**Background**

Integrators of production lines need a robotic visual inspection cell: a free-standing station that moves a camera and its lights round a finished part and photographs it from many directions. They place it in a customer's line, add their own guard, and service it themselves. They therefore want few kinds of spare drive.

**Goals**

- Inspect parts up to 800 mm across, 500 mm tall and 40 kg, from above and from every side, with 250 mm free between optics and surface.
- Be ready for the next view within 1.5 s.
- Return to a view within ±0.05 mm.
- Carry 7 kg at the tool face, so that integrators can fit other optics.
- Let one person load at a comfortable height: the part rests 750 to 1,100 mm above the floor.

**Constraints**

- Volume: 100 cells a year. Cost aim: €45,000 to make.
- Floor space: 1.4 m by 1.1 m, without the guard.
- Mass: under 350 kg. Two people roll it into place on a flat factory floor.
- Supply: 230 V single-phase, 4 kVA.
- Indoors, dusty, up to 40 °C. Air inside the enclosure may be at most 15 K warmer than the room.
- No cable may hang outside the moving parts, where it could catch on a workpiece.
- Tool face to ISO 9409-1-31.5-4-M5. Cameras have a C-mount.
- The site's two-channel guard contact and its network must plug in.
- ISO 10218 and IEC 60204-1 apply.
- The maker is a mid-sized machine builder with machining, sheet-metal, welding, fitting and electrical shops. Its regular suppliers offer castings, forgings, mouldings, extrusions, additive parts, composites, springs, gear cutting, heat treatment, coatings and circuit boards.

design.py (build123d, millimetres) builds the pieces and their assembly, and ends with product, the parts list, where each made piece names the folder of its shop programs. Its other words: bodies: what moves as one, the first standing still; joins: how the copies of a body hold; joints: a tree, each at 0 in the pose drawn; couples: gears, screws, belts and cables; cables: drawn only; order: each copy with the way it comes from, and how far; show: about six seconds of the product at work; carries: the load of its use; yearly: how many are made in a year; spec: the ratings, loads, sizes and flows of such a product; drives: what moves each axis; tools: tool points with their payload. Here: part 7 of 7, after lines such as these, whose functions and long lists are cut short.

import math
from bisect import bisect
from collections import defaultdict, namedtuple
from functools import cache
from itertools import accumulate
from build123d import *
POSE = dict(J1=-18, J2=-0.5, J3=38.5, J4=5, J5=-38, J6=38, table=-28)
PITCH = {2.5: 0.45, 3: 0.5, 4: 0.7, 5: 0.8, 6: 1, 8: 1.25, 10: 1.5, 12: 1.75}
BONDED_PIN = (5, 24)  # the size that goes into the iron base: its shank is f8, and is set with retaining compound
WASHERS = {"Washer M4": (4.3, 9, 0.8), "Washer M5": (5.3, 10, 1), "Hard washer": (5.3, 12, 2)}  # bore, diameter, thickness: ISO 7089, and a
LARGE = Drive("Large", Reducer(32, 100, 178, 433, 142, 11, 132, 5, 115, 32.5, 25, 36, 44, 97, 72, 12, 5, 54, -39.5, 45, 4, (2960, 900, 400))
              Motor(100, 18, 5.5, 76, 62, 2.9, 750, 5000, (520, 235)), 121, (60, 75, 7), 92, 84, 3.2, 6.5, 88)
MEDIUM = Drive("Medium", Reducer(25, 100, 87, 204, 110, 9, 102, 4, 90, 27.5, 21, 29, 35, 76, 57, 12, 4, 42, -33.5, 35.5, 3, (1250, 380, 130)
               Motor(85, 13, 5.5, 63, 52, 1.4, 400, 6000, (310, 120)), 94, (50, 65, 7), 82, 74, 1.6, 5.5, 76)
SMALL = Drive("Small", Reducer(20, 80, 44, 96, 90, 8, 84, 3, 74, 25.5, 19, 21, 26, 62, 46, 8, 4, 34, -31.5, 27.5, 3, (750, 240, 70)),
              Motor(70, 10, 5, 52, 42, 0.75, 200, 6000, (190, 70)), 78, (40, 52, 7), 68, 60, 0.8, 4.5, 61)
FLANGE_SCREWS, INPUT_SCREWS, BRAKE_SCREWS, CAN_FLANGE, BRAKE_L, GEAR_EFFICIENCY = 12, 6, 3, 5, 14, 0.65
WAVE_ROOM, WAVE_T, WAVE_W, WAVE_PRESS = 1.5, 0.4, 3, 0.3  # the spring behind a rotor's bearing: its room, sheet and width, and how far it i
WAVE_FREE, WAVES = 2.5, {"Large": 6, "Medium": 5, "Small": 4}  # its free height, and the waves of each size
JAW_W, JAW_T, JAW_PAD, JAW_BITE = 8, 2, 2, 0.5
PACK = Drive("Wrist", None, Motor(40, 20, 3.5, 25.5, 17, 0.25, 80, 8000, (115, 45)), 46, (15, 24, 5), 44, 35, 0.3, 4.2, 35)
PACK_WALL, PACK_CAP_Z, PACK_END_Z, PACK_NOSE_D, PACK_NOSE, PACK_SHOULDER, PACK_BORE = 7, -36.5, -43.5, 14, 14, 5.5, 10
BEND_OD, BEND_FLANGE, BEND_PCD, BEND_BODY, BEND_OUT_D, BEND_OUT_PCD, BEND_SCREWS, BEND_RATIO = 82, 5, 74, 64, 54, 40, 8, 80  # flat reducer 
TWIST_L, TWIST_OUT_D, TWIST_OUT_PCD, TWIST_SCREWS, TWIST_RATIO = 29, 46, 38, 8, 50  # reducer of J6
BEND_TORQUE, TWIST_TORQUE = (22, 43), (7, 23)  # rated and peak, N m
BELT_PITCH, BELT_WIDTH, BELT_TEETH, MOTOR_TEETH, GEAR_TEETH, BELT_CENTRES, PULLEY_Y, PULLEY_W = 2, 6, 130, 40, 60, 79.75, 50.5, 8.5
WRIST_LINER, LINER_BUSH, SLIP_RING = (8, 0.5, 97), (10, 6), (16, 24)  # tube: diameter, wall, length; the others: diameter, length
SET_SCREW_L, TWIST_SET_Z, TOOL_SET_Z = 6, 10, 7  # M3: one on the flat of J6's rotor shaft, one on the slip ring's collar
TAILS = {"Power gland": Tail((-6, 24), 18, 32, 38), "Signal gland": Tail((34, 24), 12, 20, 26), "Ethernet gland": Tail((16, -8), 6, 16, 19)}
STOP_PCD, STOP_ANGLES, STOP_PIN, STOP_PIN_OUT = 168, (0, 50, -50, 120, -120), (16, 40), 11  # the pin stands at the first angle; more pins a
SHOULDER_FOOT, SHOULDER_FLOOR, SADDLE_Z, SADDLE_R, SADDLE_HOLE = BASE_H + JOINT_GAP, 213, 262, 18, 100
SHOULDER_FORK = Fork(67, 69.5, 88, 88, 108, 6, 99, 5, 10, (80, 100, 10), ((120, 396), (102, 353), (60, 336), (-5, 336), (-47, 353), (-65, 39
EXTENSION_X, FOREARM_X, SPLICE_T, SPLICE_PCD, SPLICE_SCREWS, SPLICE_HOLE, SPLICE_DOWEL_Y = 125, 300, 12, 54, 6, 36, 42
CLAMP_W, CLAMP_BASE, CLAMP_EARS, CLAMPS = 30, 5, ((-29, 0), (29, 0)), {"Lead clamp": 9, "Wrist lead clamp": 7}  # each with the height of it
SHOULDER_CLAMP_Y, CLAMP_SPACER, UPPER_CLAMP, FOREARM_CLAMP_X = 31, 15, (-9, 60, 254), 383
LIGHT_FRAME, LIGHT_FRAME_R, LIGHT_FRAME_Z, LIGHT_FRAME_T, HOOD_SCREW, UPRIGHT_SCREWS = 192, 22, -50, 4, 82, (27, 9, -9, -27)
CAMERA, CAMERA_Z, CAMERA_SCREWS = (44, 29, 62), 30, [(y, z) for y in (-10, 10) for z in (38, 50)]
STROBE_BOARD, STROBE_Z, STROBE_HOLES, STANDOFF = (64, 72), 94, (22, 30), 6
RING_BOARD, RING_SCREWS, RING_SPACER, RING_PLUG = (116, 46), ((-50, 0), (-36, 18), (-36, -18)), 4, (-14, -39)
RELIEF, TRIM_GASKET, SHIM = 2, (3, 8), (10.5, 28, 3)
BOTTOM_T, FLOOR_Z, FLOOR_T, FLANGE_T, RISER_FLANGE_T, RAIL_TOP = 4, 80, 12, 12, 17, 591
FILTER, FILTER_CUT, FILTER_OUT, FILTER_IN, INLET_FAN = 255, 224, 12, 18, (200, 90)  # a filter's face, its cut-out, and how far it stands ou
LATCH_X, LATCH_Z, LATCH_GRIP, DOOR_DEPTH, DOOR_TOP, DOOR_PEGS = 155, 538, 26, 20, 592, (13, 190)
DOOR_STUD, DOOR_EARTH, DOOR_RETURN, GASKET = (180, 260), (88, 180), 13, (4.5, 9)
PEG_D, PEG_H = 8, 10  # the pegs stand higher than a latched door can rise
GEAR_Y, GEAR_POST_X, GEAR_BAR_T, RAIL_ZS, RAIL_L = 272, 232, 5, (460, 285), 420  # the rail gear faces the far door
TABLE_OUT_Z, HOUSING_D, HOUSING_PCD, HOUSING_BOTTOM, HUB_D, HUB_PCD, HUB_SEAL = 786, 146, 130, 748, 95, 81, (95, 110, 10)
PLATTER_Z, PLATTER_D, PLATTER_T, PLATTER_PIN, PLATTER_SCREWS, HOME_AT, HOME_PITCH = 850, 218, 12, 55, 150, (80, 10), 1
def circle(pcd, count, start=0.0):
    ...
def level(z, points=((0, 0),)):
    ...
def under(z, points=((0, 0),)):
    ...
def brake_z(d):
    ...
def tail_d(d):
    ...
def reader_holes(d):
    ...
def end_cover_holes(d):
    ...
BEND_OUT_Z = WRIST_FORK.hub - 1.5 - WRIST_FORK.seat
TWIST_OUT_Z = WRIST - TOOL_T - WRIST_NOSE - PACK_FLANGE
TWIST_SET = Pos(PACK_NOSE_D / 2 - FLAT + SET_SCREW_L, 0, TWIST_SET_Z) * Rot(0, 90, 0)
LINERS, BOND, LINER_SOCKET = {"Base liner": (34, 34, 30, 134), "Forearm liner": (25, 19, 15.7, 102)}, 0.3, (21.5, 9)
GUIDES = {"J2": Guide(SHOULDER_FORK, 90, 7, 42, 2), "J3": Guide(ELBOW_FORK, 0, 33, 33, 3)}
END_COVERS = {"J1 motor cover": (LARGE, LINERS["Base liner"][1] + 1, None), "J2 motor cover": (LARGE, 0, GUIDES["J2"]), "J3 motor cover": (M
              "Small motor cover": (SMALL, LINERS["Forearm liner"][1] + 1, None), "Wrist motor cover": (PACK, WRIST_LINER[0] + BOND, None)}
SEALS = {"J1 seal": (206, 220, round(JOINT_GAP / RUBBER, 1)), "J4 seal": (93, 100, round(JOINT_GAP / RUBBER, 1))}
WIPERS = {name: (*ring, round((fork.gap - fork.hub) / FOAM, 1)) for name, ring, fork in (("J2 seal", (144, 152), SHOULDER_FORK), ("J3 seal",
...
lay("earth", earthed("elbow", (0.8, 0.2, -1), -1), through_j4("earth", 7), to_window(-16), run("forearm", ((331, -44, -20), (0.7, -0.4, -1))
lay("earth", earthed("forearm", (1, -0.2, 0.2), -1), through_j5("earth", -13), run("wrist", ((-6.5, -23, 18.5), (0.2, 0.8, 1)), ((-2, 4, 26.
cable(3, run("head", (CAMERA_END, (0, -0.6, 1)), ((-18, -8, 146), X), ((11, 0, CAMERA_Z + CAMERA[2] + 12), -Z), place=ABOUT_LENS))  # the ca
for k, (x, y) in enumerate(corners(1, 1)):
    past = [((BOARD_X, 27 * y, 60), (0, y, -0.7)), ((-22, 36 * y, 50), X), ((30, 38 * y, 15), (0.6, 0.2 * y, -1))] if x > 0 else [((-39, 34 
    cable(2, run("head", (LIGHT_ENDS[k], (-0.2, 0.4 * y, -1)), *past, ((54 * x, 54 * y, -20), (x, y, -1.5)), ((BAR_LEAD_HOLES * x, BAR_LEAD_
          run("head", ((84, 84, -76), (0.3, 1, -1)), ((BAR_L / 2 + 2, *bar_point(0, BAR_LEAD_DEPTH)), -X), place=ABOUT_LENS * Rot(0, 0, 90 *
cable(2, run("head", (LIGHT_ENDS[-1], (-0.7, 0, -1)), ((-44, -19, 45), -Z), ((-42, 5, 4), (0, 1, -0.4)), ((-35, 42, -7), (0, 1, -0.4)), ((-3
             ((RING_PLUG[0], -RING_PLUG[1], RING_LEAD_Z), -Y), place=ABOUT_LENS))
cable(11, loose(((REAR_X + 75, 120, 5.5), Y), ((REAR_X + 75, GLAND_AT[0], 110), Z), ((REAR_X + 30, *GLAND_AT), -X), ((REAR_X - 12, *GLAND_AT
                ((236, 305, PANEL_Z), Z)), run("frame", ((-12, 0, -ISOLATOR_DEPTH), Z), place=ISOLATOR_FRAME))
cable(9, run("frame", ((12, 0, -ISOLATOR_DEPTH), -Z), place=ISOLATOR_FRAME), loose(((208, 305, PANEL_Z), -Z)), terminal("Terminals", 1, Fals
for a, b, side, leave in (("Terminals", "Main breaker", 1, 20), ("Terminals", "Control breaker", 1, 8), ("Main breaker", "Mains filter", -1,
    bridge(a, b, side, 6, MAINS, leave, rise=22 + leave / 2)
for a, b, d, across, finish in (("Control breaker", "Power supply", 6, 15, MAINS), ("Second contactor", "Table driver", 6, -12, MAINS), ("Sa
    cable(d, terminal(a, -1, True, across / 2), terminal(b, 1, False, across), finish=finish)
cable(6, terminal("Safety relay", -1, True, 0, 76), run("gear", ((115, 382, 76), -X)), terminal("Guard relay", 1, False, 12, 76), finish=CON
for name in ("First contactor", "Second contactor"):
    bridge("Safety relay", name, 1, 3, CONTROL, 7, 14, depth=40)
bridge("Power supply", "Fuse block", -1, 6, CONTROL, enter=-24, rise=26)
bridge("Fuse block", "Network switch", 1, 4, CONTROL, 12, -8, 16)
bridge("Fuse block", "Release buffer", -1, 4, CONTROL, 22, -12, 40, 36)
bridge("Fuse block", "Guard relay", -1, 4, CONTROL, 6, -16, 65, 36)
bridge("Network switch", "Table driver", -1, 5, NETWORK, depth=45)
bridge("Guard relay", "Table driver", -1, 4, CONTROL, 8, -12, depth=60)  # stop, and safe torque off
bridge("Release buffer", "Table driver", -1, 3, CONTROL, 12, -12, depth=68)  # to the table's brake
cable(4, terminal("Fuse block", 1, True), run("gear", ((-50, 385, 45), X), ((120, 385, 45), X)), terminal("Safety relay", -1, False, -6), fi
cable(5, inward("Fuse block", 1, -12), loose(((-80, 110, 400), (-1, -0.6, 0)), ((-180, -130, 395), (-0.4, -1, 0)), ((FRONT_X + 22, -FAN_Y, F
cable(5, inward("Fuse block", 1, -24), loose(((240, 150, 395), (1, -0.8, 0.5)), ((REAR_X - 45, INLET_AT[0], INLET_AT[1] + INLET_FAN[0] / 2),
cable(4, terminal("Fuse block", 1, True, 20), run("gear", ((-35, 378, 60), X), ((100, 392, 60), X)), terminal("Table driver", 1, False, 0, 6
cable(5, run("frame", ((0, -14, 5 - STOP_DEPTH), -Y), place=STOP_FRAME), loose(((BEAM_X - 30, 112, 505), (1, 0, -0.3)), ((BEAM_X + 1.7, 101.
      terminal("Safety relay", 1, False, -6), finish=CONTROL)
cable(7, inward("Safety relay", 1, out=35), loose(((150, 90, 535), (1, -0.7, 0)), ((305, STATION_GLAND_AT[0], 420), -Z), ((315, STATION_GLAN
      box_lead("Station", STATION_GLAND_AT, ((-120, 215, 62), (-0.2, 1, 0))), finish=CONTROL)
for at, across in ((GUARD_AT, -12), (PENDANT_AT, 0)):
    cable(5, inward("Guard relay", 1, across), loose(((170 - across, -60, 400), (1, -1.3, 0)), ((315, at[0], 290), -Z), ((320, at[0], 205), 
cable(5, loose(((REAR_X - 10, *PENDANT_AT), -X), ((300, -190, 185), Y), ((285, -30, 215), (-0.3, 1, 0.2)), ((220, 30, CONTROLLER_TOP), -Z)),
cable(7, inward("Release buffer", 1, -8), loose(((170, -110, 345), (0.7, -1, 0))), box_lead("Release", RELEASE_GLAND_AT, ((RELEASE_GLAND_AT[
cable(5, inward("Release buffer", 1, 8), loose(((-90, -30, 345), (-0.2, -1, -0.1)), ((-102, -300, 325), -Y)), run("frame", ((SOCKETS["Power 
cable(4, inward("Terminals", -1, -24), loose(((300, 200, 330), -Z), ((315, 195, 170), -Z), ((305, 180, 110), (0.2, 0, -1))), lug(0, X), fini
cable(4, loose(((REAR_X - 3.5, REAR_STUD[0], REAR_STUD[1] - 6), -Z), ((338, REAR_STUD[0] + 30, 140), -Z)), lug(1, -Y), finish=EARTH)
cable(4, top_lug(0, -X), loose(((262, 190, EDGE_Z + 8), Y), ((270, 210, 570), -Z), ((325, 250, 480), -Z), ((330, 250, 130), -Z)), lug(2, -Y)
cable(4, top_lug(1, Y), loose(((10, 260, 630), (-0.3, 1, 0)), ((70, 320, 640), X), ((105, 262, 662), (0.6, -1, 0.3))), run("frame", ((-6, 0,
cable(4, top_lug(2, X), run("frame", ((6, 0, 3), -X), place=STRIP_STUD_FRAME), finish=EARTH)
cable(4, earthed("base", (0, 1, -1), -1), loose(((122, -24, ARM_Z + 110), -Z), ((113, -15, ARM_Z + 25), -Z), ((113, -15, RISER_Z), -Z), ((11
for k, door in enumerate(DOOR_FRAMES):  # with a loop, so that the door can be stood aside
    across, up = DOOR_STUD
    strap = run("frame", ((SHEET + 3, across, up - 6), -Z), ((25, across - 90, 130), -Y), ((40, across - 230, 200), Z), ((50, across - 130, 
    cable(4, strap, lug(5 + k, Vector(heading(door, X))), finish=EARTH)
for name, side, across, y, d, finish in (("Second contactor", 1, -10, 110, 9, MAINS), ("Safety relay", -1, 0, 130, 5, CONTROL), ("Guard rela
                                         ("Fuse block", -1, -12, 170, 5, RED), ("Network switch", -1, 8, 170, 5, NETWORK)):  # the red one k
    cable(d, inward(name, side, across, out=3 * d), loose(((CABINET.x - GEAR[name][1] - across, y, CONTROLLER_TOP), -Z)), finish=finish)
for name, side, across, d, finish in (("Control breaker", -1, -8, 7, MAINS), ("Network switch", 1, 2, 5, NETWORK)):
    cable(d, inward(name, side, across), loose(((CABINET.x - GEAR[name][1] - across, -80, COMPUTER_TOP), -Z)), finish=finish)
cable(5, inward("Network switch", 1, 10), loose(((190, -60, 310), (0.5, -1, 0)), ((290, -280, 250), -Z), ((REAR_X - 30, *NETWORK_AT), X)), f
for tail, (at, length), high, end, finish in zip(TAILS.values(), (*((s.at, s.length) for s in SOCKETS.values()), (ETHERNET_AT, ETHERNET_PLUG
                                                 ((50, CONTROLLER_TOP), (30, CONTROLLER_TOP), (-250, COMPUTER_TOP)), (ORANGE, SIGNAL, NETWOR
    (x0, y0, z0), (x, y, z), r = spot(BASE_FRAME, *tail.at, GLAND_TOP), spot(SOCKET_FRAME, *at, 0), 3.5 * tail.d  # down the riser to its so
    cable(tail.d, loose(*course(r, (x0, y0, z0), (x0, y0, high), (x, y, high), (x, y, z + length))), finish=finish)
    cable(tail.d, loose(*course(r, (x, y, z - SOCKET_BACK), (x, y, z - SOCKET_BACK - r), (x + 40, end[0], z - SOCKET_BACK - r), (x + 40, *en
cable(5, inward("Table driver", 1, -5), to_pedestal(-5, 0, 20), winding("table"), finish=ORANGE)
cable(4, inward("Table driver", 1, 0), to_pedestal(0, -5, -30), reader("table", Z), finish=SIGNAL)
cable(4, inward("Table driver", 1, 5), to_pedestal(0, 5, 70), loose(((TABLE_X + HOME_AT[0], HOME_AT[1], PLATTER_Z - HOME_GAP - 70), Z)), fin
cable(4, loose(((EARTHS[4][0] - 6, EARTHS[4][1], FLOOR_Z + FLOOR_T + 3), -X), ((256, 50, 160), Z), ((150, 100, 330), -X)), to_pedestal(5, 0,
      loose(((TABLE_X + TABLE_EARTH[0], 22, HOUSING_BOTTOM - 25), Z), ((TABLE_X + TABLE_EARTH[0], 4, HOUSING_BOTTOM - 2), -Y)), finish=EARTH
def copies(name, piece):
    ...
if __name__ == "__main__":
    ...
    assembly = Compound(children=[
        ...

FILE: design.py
        *copies("Cap screw M4x8", make_screw("ISO4762", 4, 8)),  # Cap screw M4x8
        *copies("Cap screw M5x16", make_screw("ISO4762", 5, 16)),  # Cap screw M5x16
        *copies("Cap screw M5x20", make_screw("ISO4762", 5, 20)),  # Cap screw M5x20
        *copies("Cap screw M5x25", make_screw("ISO4762", 5, 25)),  # Cap screw M5x25
        *copies("Cap screw M5x30", make_screw("ISO4762", 5, 30)),  # Cap screw M5x30
        *copies("Cap screw M5x35", make_screw("ISO4762", 5, 35)),  # Cap screw M5x35
        *copies("Cap screw M6x10", make_screw("ISO4762", 6, 10)),  # Cap screw M6x10
        *copies("Cap screw M6x12", make_screw("ISO4762", 6, 12)),  # Cap screw M6x12
        *copies("Cap screw M6x25", make_screw("ISO4762", 6, 25)),  # Cap screw M6x25
        *copies("Cap screw M8x25", make_screw("ISO4762", 8, 25)),  # Cap screw M8x25
        *copies("Countersunk screw M3x10", make_screw("ISO10642", 3, 10)),  # Countersunk screw M3x10
        *copies("Countersunk screw M3x8", make_screw("ISO10642", 3, 8)),  # Countersunk screw M3x8
        *copies("Countersunk screw M4x10", make_screw("ISO10642", 4, 10)),  # Countersunk screw M4x10
        *copies("Countersunk screw M4x12", make_screw("ISO10642", 4, 12)),  # Countersunk screw M4x12
        *copies("Countersunk screw M4x40", make_screw("ISO10642", 4, 40)),  # Countersunk screw M4x40
        *copies("Countersunk screw M5x16", make_screw("ISO10642", 5, 16)),  # Countersunk screw M5x16
        *copies("Countersunk screw M5x35", make_screw("ISO10642", 5, 35)),  # Countersunk screw M5x35
        *copies("Countersunk screw M6x20", make_screw("ISO10642", 6, 20)),  # Countersunk screw M6x20
        *copies("Diamond pin 3x12", make_diamond_pin(3, 12)),  # Diamond pin 3x12
        *copies("Diamond pin 3x20", make_diamond_pin(3, 20)),  # Diamond pin 3x20
        *copies("Diamond pin 4x16", make_diamond_pin(4, 16)),  # Diamond pin 4x16
        *copies("Diamond pin 4x20", make_diamond_pin(4, 20)),  # Diamond pin 4x20
        *copies("Diamond pin 5x16", make_diamond_pin(5, 16)),  # Diamond pin 5x16
        *copies("Diamond pin 5x24", make_diamond_pin(5, 24)),  # Diamond pin 5x24
        *copies("Diamond pin 6x16", make_diamond_pin(6, 16)),  # Diamond pin 6x16
        *copies("Dowel 16x20", make_dowel(16, 20)),  # Dowel 16x20
        *copies("Dowel 3x12", make_dowel(3, 12)),  # Dowel 3x12
        *copies("Dowel 5x16", make_dowel(5, 16)),  # Dowel 5x16
        *copies("Dowel 6x16", make_dowel(6, 16)),  # Dowel 6x16
        *copies("Dowel 6x20", make_dowel(6, 20)),  # Dowel 6x20
        *copies("Dowel 6x28", make_dowel(6, 28)),  # Dowel 6x28
        *copies("Dowel 6x40", make_dowel(6, 40)),  # Dowel 6x40
        *copies("Dowel 6x50", make_dowel(6, 50)),  # Dowel 6x50
        *copies("Dowel 8x16", make_dowel(8, 16)),  # Dowel 8x16
    ])


# ---------------------------------------------------------------- product
ALU, CAST, STEEL, SHEET_STEEL, SHAFT_STEEL, EXTRUDED, SHEET_ALU = "aluminium 6061-T6", "aluminium A356", "mild steel S235", "steel DC01", "steel C45", "aluminium 6063-T6", "aluminium 5052-H32"
WHITE, GREEN, BLACK, GREY = "#f2f2f0 paint", "#22a822 paint", "#141414 paint", "dark grey paint"

# Material and finish: the pieces that are made so.
MADE = {
    ("cast iron", WHITE): ("Base",),
    (CAST, WHITE): ("Shoulder", "Upper arm", "Elbow", "Extension", "Forearm"),
    ("PA12", WHITE): ("Left shoulder cover", "Right shoulder cover", "Left elbow cover", "Right elbow cover", "Forearm cover", "Mouth cover", "Badge", "Post cap"),
    ("PA12", "black plastic"): ("Bar cap", "Tie saddle", *LINERS, *END_COVERS),
    ("ABS", WHITE): ("Hood",),
    ("acrylic", "black plastic"): ("Rim",),
    ("PA12", "white plastic"): ("Dome",),
    ("acrylic", "white plastic"): ("Diffuser",),
    ("acetal (POM)", "black plastic"): ("Nest",),
    ("FR4", "white plastic"): ("Bar board", "Ring board"),
    ("FR4", "green plastic"): ("Strobe board",),
    (ALU, "aluminium"): ("Large motor can", "Medium motor can", "Small motor can", "Wrist motor can", "Wrist motor cap", "Air plate", "Table housing", "Platter", "Fixture base", "Fixture top", *SPACERS),
    (ALU, "black anodised"): ("Wrist body", "Adapter", "Tool plate", "Head upright", "Light frame", "Camera bracket", "Arm plate", "Pedestal cap"),
    (SHEET_ALU, "black anodised"): ("Board plate",),
    (EXTRUDED, "black anodised"): ("Bar housing",),
    (EXTRUDED, WHITE): ("Cabinet post", "Pedestal post", "Riser post"),
    (EXTRUDED, GREEN): ("Green post",),
    (EXTRUDED, "aluminium"): ("Crush tube",),
    ("alloy steel 42CrMo4", "blackened steel"): ("Stop block",),
    ("foam", "black rubber"): ("Cap gasket", "Riser gasket"),
    (SHAFT_STEEL, "blackened steel"): ("Large rotor shaft", "Medium rotor shaft", "Small rotor shaft", "Wrist rotor shaft", "Shoulder output flange", "Elbow output flange", "Shoulder trunnion", "Elbow trunnion", "Wrist trunnion", "Tool flange"),
    ("stainless steel 303", "stainless steel"): ("Hub", "Fixture post"),
    ("stainless steel 304", "stainless steel"): ("Wrist liner", "Forearm end plate", "J2 lead jaw", "J3 lead jaw"),
    (STEEL, GREY): (*TUBES, "Bottom plate", "Floor plate", "Upright pad", "Column plate", "Column flange", "Gear bar", "Anchor bar", "Socket bar"),
    (STEEL, WHITE): ("Top plate", "Long rib", "Cross rib", "Riser core", "Riser flange", "Deck post", "Latch rail", "Switch plate"),
    (STEEL, BLACK): ("Floor bracket",),
    (STEEL, "zinc steel"): ("Connector plate", "Gland plate"),
    (SHEET_STEEL, WHITE): (*(name for name in PANELS if PANELS[name][2] == "white"), "Deck", "Door", "Far door", "Sill", "Near link side", "Far link side", "Link plinth", "Link lid", "Base cover", "Base cover lid"),
    (SHEET_STEEL, GREEN): [name for name in PANELS if PANELS[name][2] == "green"],
}
PIECES = {name: {"folder": name.lower().replace(" ", "_"), "material": material, "finish": finish} for (material, finish), names in MADE.items() for name in names}


def threads(places, d, start, end, male=False, pitch=None):
    return [{"male": male, "d": d, "pitch": pitch or PITCH[d], "from": spot(p, 0, 0, start), "to": spot(p, 0, 0, end)} for p in places]


def buy(what, *parts):
    """parts: name, material, finish, grams, and the threads if it has any."""
    for name, material, finish, grams, *tapped in parts:
        PIECES[name] = {"bought": what, "material": material, "finish": finish, "grams": grams, **({"threads": sum(tapped, [])} if tapped else {})}


for d in (LARGE, MEDIUM, SMALL, PACK):
    g, m = d.gear, d.motor
    if g:
        buy(f"strain wave reducer, hollow, high-torque series, size {g.size}, {g.ratio}:1, {g.rated} N m, {g.peak} peak, with crossed roller bearing and seals", (f"{d.name} reducer", "steel", "blackened steel", g.grams[0]),
            (f"{d.name} reducer output", "steel", "steel", g.grams[1], threads(level(g.out_z, circle(g.out_pcd, g.out_n)), g.out_screw, 0, -2.5 * g.out_screw)),
            (f"{d.name} wave generator", "steel", "steel", g.grams[2], threads(under(g.in_z, circle(g.in_pcd, INPUT_SCREWS)), g.in_screw, 0, g.in_z + g.depth + 0.5)))
        buy(f"wave spring washer for a bearing of {d.bearing[1]}, {WAVE_T} thick, {WAVES[d.name]} waves, {WAVE_FREE} mm free, {d.bearing[0]} N at {WAVE_ROOM} high", (f"{d.name} wave spring", "spring steel", "blackened steel", round(d.bearing[1] / 35, 1)))
        PIECES[f"{d.name} wave spring"]["flexible"] = True
    buy(f"frameless servo motor {m.od} x {m.stack}, 230 V {m.watts} W, {m.torque} N m, to {m.rpm} rpm", (f"{d.name} stator", "steel and copper", "copper", m.grams[0]), (f"{d.name} rotor", "steel and magnets", "steel", m.grams[1]))
    buy(f"spring-applied brake {d.brake_d} x {BRAKE_L}, 24 V 8 W, {d.brake_torque} N m", (f"{d.name} brake", "steel", "zinc steel", round(0.045 * d.brake_d ** 2), threads(under(brake_z(d) - BRAKE_L, reader_holes(d) + end_cover_holes(d)), 2.5, 0, -6)),
        (f"{d.name} brake disc", "aluminium and lining", "dark grey plastic", round(0.5 * d.brake_d)))
    buy(f"absolute multi-turn encoder, ring {tail_d(d)}, 20 bit, 5 V", (f"{d.name} encoder", "FR4", "green plastic", round(d.brake_d / 30)), (f"{d.name} encoder ring", "steel", "blackened steel", round(0.3 * tail_d(d))))
# The seals of the large rotors' bearings don't touch the inner ring.
for size, code, grams in ((PACK.bearing, "61802-2RS", 7), (SMALL.bearing, "61808-2RS", 33), (MEDIUM.bearing, "61810-2RS", 52), (LARGE.bearing, "6712-2RZ", 75), (SHOULDER_FORK.bearing, "61816-2RS", 150)):
    buy(f"thin-section ball bearing {code}, " + " x ".join(map(str, size)), *((f"Bearing {size[0]} {ring} ring", "bearing steel", "steel", round(share * grams)) for ring, share in (("outer", 0.6), ("inner", 0.4))))
buy(f"strain wave reducer, flat, size 17, {BEND_RATIO}:1, {BEND_TORQUE[0]} N m, {BEND_TORQUE[1]} peak, with crossed roller bearing", ("J5 reducer", "steel", "blackened steel", 290),
    ("J5 reducer output", "steel", "steel", 150, threads(under(BEND_OUT_Z, circle(BEND_OUT_PCD, BEND_SCREWS)), 3, 0, -8)), ("J5 wave generator", "steel", "steel", 40))
buy(f"strain wave reducer, hollow, high-torque series, size 14, {TWIST_RATIO}:1, {TWIST_TORQUE[0]} N m, {TWIST_TORQUE[1]} peak, with crossed roller bearing", ("J6 reducer", "steel", "blackened steel", 300),
    ("J6 reducer output", "steel", "blackened steel", 140, threads(level(TWIST_OUT_Z, circle(TWIST_OUT_PCD, TWIST_SCREWS, 22.5)), 3, 0, -8)), ("J6 wave generator", "steel", "steel", 35, threads([TWIST_SET], 3, 0, -SET_SCREW_L)))
for name, teeth in (("Motor pulley", MOTOR_TEETH), ("Reducer pulley", GEAR_TEETH)):
    buy(f"timing pulley 2GT, {teeth} teeth, bore {PACK_NOSE_D}", (name, "aluminium", "aluminium", teeth // 3))
buy(f"timing belt 2GT x {BELT_WIDTH}, {BELT_TEETH} teeth", ("Belt", "rubber", "black rubber", 2))
for name, (inner, outer, height) in SEALS.items():
    buy(f"face lip seal {inner} x {outer} x {height:g}, NBR", (name, "rubber NBR", "black rubber", round(outer / 25)))
for name, (inner, outer, height) in WIPERS.items():
    buy(f"foam wiper ring {inner} x {outer} x {height:g}, bevelled, self-adhesive, PTFE faced", (name, "foam", "black rubber", round(outer / 100)))
buy("foam strip {1} x {0}, self-adhesive".format(*GASKET), ("Door gasket", "foam", "black rubber", 3))
buy("shaft seal " + " x ".join(map(str, HUB_SEAL)) + ", NBR", ("Hub seal", "rubber NBR", "black rubber", 25))
buy(f"rubber hole plug {SADDLE_HOLE}", ("Saddle plug", "rubber EPDM", "light grey rubber", 22))
buy(f"rubber grommet 5 x 9 x {LIGHT_FRAME_T}", ("Grommet", "rubber EPDM", "black rubber", 0.5))
buy("push-in fitting M5, tube 4, with blanking plug", ("Air port", "brass", "nickel", 2, threads([HERE], 5, 0, -3, True)))
buy("circular socket, 10 pins, with flange and cap", ("User socket", "zinc", "black plastic", 22))
buy("circular connector MIL-DTL-5015 28-21, 37 poles, 500 V 13 A, 22 A peak: flanged socket and plug, with cable clamps", ("Power socket", "aluminium", "dark grey paint", 230))
buy("circular connector MIL-DTL-26482 20-41, 41 poles, 30 V 5 A: flanged socket and plug, with cable clamps", ("Signal socket", "aluminium", "dark grey paint", 85))
buy("Ethernet panel socket M12, X-coded, thread M16 x 1.5, with its plug", ("Ethernet socket", "brass", "nickel", 45, threads([HERE], 16, 0, -10, True, 1.5)), ("Ethernet socket nut", "brass", "nickel", 3, threads([HERE], 16, 0, 4, pitch=1.5)))
for name, (*_, grams, contacts) in PLUG_SIZES.items():
    buy(f"keyed latching connector with crimp contacts, {contacts}, in a self-adhesive holder", (name, "PA6", "white plastic", grams))
for name, height in CLAMPS.items():
    buy(f"flat cable clamp {CLAMP_W} x {height}, rubber-lined, with latching jaw", (name, "PA6", "black plastic", 5))
for name, od, grams in (("Harness grommet", SPLICE_HOLE, 17), ("Liner grommet", LINER_SOCKET[0], 3)):
    buy(f"split rubber strain-relief grommet {GROMMET_BORES[name]} x {od}", (name, "rubber NBR", "black rubber", grams))
for axis, guide in GUIDES.items():
    buy(f"rubber strip {JAW_W} x {JAW_PAD} x {guide.width}, NBR 40 Shore A, self-adhesive", (f"{axis} lead pad", "rubber NBR", "black rubber", round(guide.width / 50, 1)))
buy("cable tie 3.6 x 100, heat-stabilised nylon, toothed outside", ("Cable tie", "PA6", "black plastic", 0.3))
buy(f"spacer 4.3 x 8 x {CLAMP_SPACER}, aluminium", ("Clamp spacer", "aluminium", "aluminium", 1.4))
buy("capsule slip ring {} x {}, gigabit Ethernet and 24 V 3 A, with tails".format(*SLIP_RING), ("Slip ring", "aluminium", "black anodised", 16), ("Slip ring shaft", "PA6", "black plastic", 3))
buy("polymer plain bush {} x {} x {}".format(WRIST_LINER[0], *LINER_BUSH), ("Liner bush", "acetal (POM)", "dark grey plastic", 0.3))
buy("hardened dowel pin {} m6 x {}, steel, ISO 8734".format(*STOP_PIN), ("Stop pin", "hardened steel", "steel", 62))
for d, length, grams in ((3, 12, 0.5), (3, 20, 0.9), (4, 16, 1.2), (4, 20, 1.6), (5, 16, 1.9), (5, 24, 2.9), (6, 16, 2.8)):
    shank = "f8" if (d, length) == BONDED_PIN else "s6"
    buy(f"diamond-head dowel pin {d} x {length}, shank {shank}, head f8, hardened and ground steel", (f"Diamond pin {d}x{length}", "hardened steel", "steel", grams))
buy("hardened washer {} x {} x {}, steel, 45 HRC".format(*WASHERS["Hard washer"]), ("Hard washer", "hardened steel", "blackened steel", 1.4))
buy("encoder back-up battery 3.6 V in its holder", ("Encoder battery", "PA6", "black plastic", 30))
buy("inductive sensor M12 x 1, 24 V, 2 mm on steel", ("Home sensor", "brass", "black plastic", 28, threads([HERE], 12, -0.5, -64, True, HOME_PITCH)))
buy("thin nut M12 x 1", ("Home sensor nut", "brass", "nickel", 4, threads([HERE], 12, 0, 4, pitch=HOME_PITCH)))
buy("industrial camera, 5 megapixels, gigabit Ethernet, C-mount, 24 V 4 W", ("Camera", "aluminium", "black anodised", 100,
    threads([Pos(-CAMERA[0] / 2, y, z - CAMERA_Z) * Rot(0, -90, 0) for y, z in CAMERA_SCREWS], 3, 0, -6), threads([HERE], 25.4, 0, 8, pitch=0.794)))
buy("C-mount lens 50 mm, f/2.8", ("Lens", "aluminium", "black anodised", 90, threads([HERE], 25.4, 0, 4, True, 0.794)), ("Lens glass", "glass", "clear", 20))
for length in (RING_SPACER, STANDOFF):
    buy(f"nylon spacer 3.2 x 6 x {length}", (f"Board spacer {length}", "PA6", "white plastic", 0.1))
buy("sample workpiece: inverter case with its sockets", ("Workpiece", "aluminium", "aluminium", 5200), ("Workpiece socket", "PA6", "#f0501a plastic", 60),
    ("Workpiece spigot", "PA6", "black plastic", 5), ("Workpiece plug", "PA6", "black plastic", 15))
for name in ("Workpiece", "Workpiece socket", "Workpiece spigot", "Workpiece plug"):
    PIECES[name]["prop"] = True
buy("machine castor 60 x 24, stem M12 x 15, 120 kg", ("Castor", "steel", "zinc steel", 270, threads([HERE], 12, FLOOR_Z, FLOOR_Z + CASTOR_STEM, True)), ("Castor wheel", "PA6", "black plastic", 70))
buy("levelling foot M12 x 100, base 50, 450 kg", ("Levelling foot", "steel", "black plastic", 130, threads([HERE], 12, 15, FOOT_TOP, True)))
buy("locating pin 8 x 8, shank M5 x 18", ("Nest pin", "stainless steel", "stainless steel", 6, threads([HERE], 5, -8, -18, True)))
buy(f"locating pin {PEG_D} x {PEG_H}, shank M5 x 10", ("Door peg", "stainless steel", "stainless steel", 5, threads([HERE], 5, 0, -10, True)))
buy("laminated shim washer {} x {} x 6, stainless, peels in leaves of 0.05".format(*SHIM), ("Cap shim", "stainless steel", "stainless steel", 12))
buy("weld stud M6 x 12", ("Earth stud", "mild steel S235", "copper", 3, threads([HERE], 6, 0, -12, True)))
buy("axial fan 120 x 120 x 25 with finger guard, 24 V 4 W, 135 m3/h", ("Fan", "PBT", "black plastic", 102), ("Fan rotor", "PBT", "dark grey plastic", 70))
buy("fan filter 120: frame, mat and snap-on grille", ("Grille frame", "ABS", "black plastic", 12), ("Grille", "ABS", "black plastic", 18), ("Filter mat", "foam", "dark grey rubber", 3))
buy(f"filter fan {FILTER} x {FILTER} with finger guard, 24 V 19 W, 230 m3/h through its mat, 180 with one outlet filter", ("Inlet fan", "ABS", "light grey plastic", 750), ("Inlet fan rotor", "PBT", "black plastic", 450),
    ("Inlet mat", "foam", "white rubber", 25), ("Inlet louvre", "ABS", "light grey plastic", 200))
buy(f"outlet filter {FILTER} x {FILTER}", ("Outlet filter", "ABS", "light grey plastic", 140), ("Outlet mat", "foam", "white rubber", 25), ("Outlet louvre", "ABS", "light grey plastic", 200))
buy("quarter-turn latch with wing knob, grip 26", ("Latch", "zinc", "black plastic", 25, threads([HERE], 20, 0, -18, True, 1.5)), ("Latch nut", "steel", "zinc steel", 12, threads([HERE], 20, 0, 5, pitch=1.5)),
    ("Latch knob", "PA6", "black plastic", 20, threads(under(-LATCH_GRIP - 2.9), 5, 0, -10)), ("Latch cam", "steel", "zinc steel", 17))
BARREL, RING_NUT = threads([HERE], 22, 0, -13, True, 1.5), threads([HERE], 22, 0, 6, pitch=1.5)
buy("emergency stop switch for a 22 mm hole, red mushroom head, short body, two NC contacts 24 V 2 A", ("Stop button", "PA6", "yellow plastic", 14, BARREL), ("Stop button head", "PA6", "red plastic", 14), ("Stop button nut", "PA6", "grey plastic", 4, RING_NUT),
    ("Stop button contacts", "PA6", "grey plastic", 12))
buy("control station with emergency stop switch (two NC contacts), blue reset and green start buttons (one NO contact each) and key switch for the mode (two channels), 24 V 2 A", ("Station", "PC", "yellow plastic", 420),
    ("Station stop head", "PA6", "red plastic", 14), ("Station reset head", "PA6", "blue plastic", 3), ("Station start head", "PA6", "green plastic", 3), ("Station mode head", "zinc", "nickel", 20))
buy("brake release box with key selector switch (off and seven axes), hold-to-run button and a diode for each brake, 24 V 1 A", ("Release", "PC", "grey plastic", 280), ("Release axis head", "zinc", "nickel", 20),
    ("Release brake head", "PA6", "white plastic", 3))
buy("lockable main switch 250 V 25 A, 2 poles, 22 mm, with terminal shrouds", ("Isolator", "PA6", "yellow plastic", 25, BARREL), ("Isolator knob", "PA6", "red plastic", 20), ("Isolator nut", "PA6", "grey plastic", 4, RING_NUT), ("Isolator contacts", "PA6", "grey plastic", 95))
for name, tail in TAILS.items():
    buy(f"cable gland M{tail.thread} x 1.5, cable {tail.d} mm, brass, with screen contact", (name, "brass", "nickel", round(0.09 * tail.thread ** 2), threads([HERE], tail.thread, 0, -GLAND_THREAD, True, 1.5)),
        (f"{name} nut", "brass", "nickel", tail.thread // 3, threads([HERE], tail.thread, 0, 5, pitch=1.5)))
for name, cord in (("Mains gland", "7 to 13"), ("Station gland", "5 to 9")):
    buy(f"cable gland M20 x 1.5, cable {cord} mm, nylon", (name, "PA6", "black plastic", 9, threads([HERE], 20, 0, -10, True, 1.5)), (f"{name} nut", "PA6", "black plastic", 2, threads([HERE], 20, 0, 6, pitch=1.5)))
buy("panel socket M12, 8 poles, 30 V 2 A, thread M16 x 1.5", ("Guard socket", "brass", "nickel", 16, threads([HERE], 16, 0, -10, True, 1.5)), ("Guard socket nut", "brass", "nickel", 3, threads([HERE], 16, 0, 4, pitch=1.5)))
buy("panel socket, 17 poles, 30 V 1.5 A, thread M16 x 1.5, with bridging plug", ("Pendant socket", "brass", "nickel", 16, threads([HERE], 16, 0, -10, True, 1.5), threads([HERE], 15, 4, 13, True, 1)),
    ("Pendant socket nut", "brass", "nickel", 3, threads([HERE], 16, 0, 4, pitch=1.5)), ("Pendant plug", "brass", "nickel", 20, threads([HERE], 15, 4, 13, pitch=1)))
buy("RJ45 panel socket, 22 mm", ("Network socket", "PA6", "black plastic", 18, BARREL), ("Network socket nut", "PA6", "black plastic", 4, RING_NUT))
buy("six-axis servo controller 230 V 3 kVA, with adjustable power limit, 24 V logic supply, stop, start and mode inputs, brake outputs and safe torque off", ("Arm controller", "steel", "light grey paint", 10000))
buy("industrial computer 19 inch, 230 V 400 W, two network ports", ("Vision computer", "steel", "black paint", 11000))
buy(f"mounting rail EN 60715 35 x 7.5 x {RAIL_L}", ("Mounting rail", "steel", "zinc steel", 160))
buy("ring terminal M6 for 4 mm2", ("Earth lug", "copper", "tin", 1))
for size, grams in ((3, 0.25), (4, 0.4)):
    buy(f"ring terminal M{size} for two wires of 1.5 mm2", (f"Earth lug M{size}", "copper", "tin", grams))
for name, (*_, grams, what) in GEAR.items():
    buy(what, (name, "PA6", "grey plastic", grams))
for name in PLACES:
    kind, _, size = name.rpartition(" ")
    standard = {**SCREW_KINDS, "Dowel": "ISO2338", "Nut": "ISO4032", "Lock nut": "ISO10511", "Washer": "ISO7089", "Insert": "INSERT"}.get(kind)
    if standard:
        PIECES[name] = {"bought": f"{standard} {size}" + "x6" * (kind == "Insert"), **({"finish": "blackened steel"} if kind == "Button screw" else {})}

# An inspection, as the angles of J1 to J6 and the table: from above, from one side, over the far end, from the other side, and back to rest.
SHOTS = [(0, 11, 35, 0, -46, 0, 0), (32, 24, 26, 33, -46, -65, 90), (0, 37, -12, 0, 7, 0, 180), (-32, 24, 26, -33, -46, 65, 270), (*list(POSE.values())[:6], POSE["table"] + 360)]

product = {
    "name": "Robotic visual inspection cell",
    "yearly": 100,
    "pieces": PIECES,
    "bodies": dict(BODIES),
    "joins": JOINS,
    "joints": JOINTS,
    "couples": COUPLES,
    "drives": DRIVES,
    "tools": [{"on": "Tool flange-1", "at": spot(HEAD_FRAME, 0, 0, 0), "payload_kg": 7}],  # the arm's rating, of which the head takes 2.5 kg
    "carries": [{"on": ["Nest-1", "Nest-2"], "newtons": 400}],

    # Supply rails:
    #   230 V 20 A from the mains cord, through the isolator, the C20 residual-current breaker and the filter; through both contactors to the power stages of the arm controller (3 kVA, set to draw at most 1,800 VA) and the table driver (400 W);
    #   230 V 6 A through the C6 breaker to the computer (400 W) and the power supply;
    #   24 V 20 A from the power supply, ahead of the contactors, through the fuse block: 4 A for the arm controller's logic, 4 A for the arm's brakes and 2 A for the head (both by way of the arm controller),
    #   2 A to the table driver for its logic, brake and home sensor, 2 A for both relays and the contactor coils, 2 A for both fans, 2 A to the release buffer, 1 A for the network switch;
    #   24 V 1 A from the release buffer's battery, with the mains on or off; the encoders' 5 V comes from their drivers.
    # Earth: the cord's earth core passes the isolator to the earth terminals and the frame. From the floor plate a wire with a screw of its own goes to the rear panel, each door, the top plate (and on to the studs of
    #   the deck and the isolator's strip), the table's housing and the arm's base, and from there 1.5 mm2 goes across each joint, from lug to lug, as far as the wrist. Each motor lead also has an earth core to its stator.
    # J1 to J6: a motor lead (three phases, earth, brake pair) in the power tail to the motor's own plug, and a screened encoder lead (5 V, battery, data) in the signal tail, each on its axis of the arm controller.
    #   J1 and J2: peak 16 A, rated 5.3 A, 1 mm2, plug 20 A; J3: peak 8.5 A, 0.5 mm2, plug 9 A; J4: peak 4.5 A, and J5 and J6: peak 2 A, 0.34 mm2, plug 5 A.
    # Table: a motor lead as J3's and an encoder lead plug into the table driver, whose input also takes the home sensor.
    # Head: Ethernet and a 24 V pair run to the head plug in the forearm, and through the slip ring in J6 to the camera and the strobe board, which feeds the camera, the four bars and the ring;
    #   the camera's strobe output times it.
    # Emergency stop: the buttons on the pedestal, the station and the pendant (or its bridging plug) lie in series in two channels to the safety relay. It opens both drivers' stop inputs at once, so that the motors
    #   brake all seven axes, and drops both contactors 0.5 s later; the brakes then close on a standing arm.
    # Guard: the site's gate switch or scanner, which must guard the arm and the table, plugs into the guard socket and has the guard relay to itself; with the socket empty nothing moves. That relay opens the stop inputs
    #   at once and safe torque off 0.5 s later, and leaves the contactors in, so a change of parts needs no new start of the controller. Reset only arms the relays; the start button starts the cell.
    #   With the station's key at teaching, the pendant's enabling switch stands in for the guard, and the controller keeps to 250 mm/s. The cable between the relays carries the station's and the pendant's other cores.
    # Brake release: the key picks one axis, and the button, while it is held, feeds that brake from the release buffer through a diode, at the power socket or at the table driver's brake terminals.
    "cables": CABLES,
    "order": ORDER,
    "show": [step for shot in SHOTS for step in ({"move": {axis: angle - POSE[axis] for axis, angle in zip(POSE, shot)}, "seconds": 1.1}, {"light": True, "seconds": 0.2})][:-1],
    "spec": {"grams": 270000, "volts": 230, "watts": 4000},
}
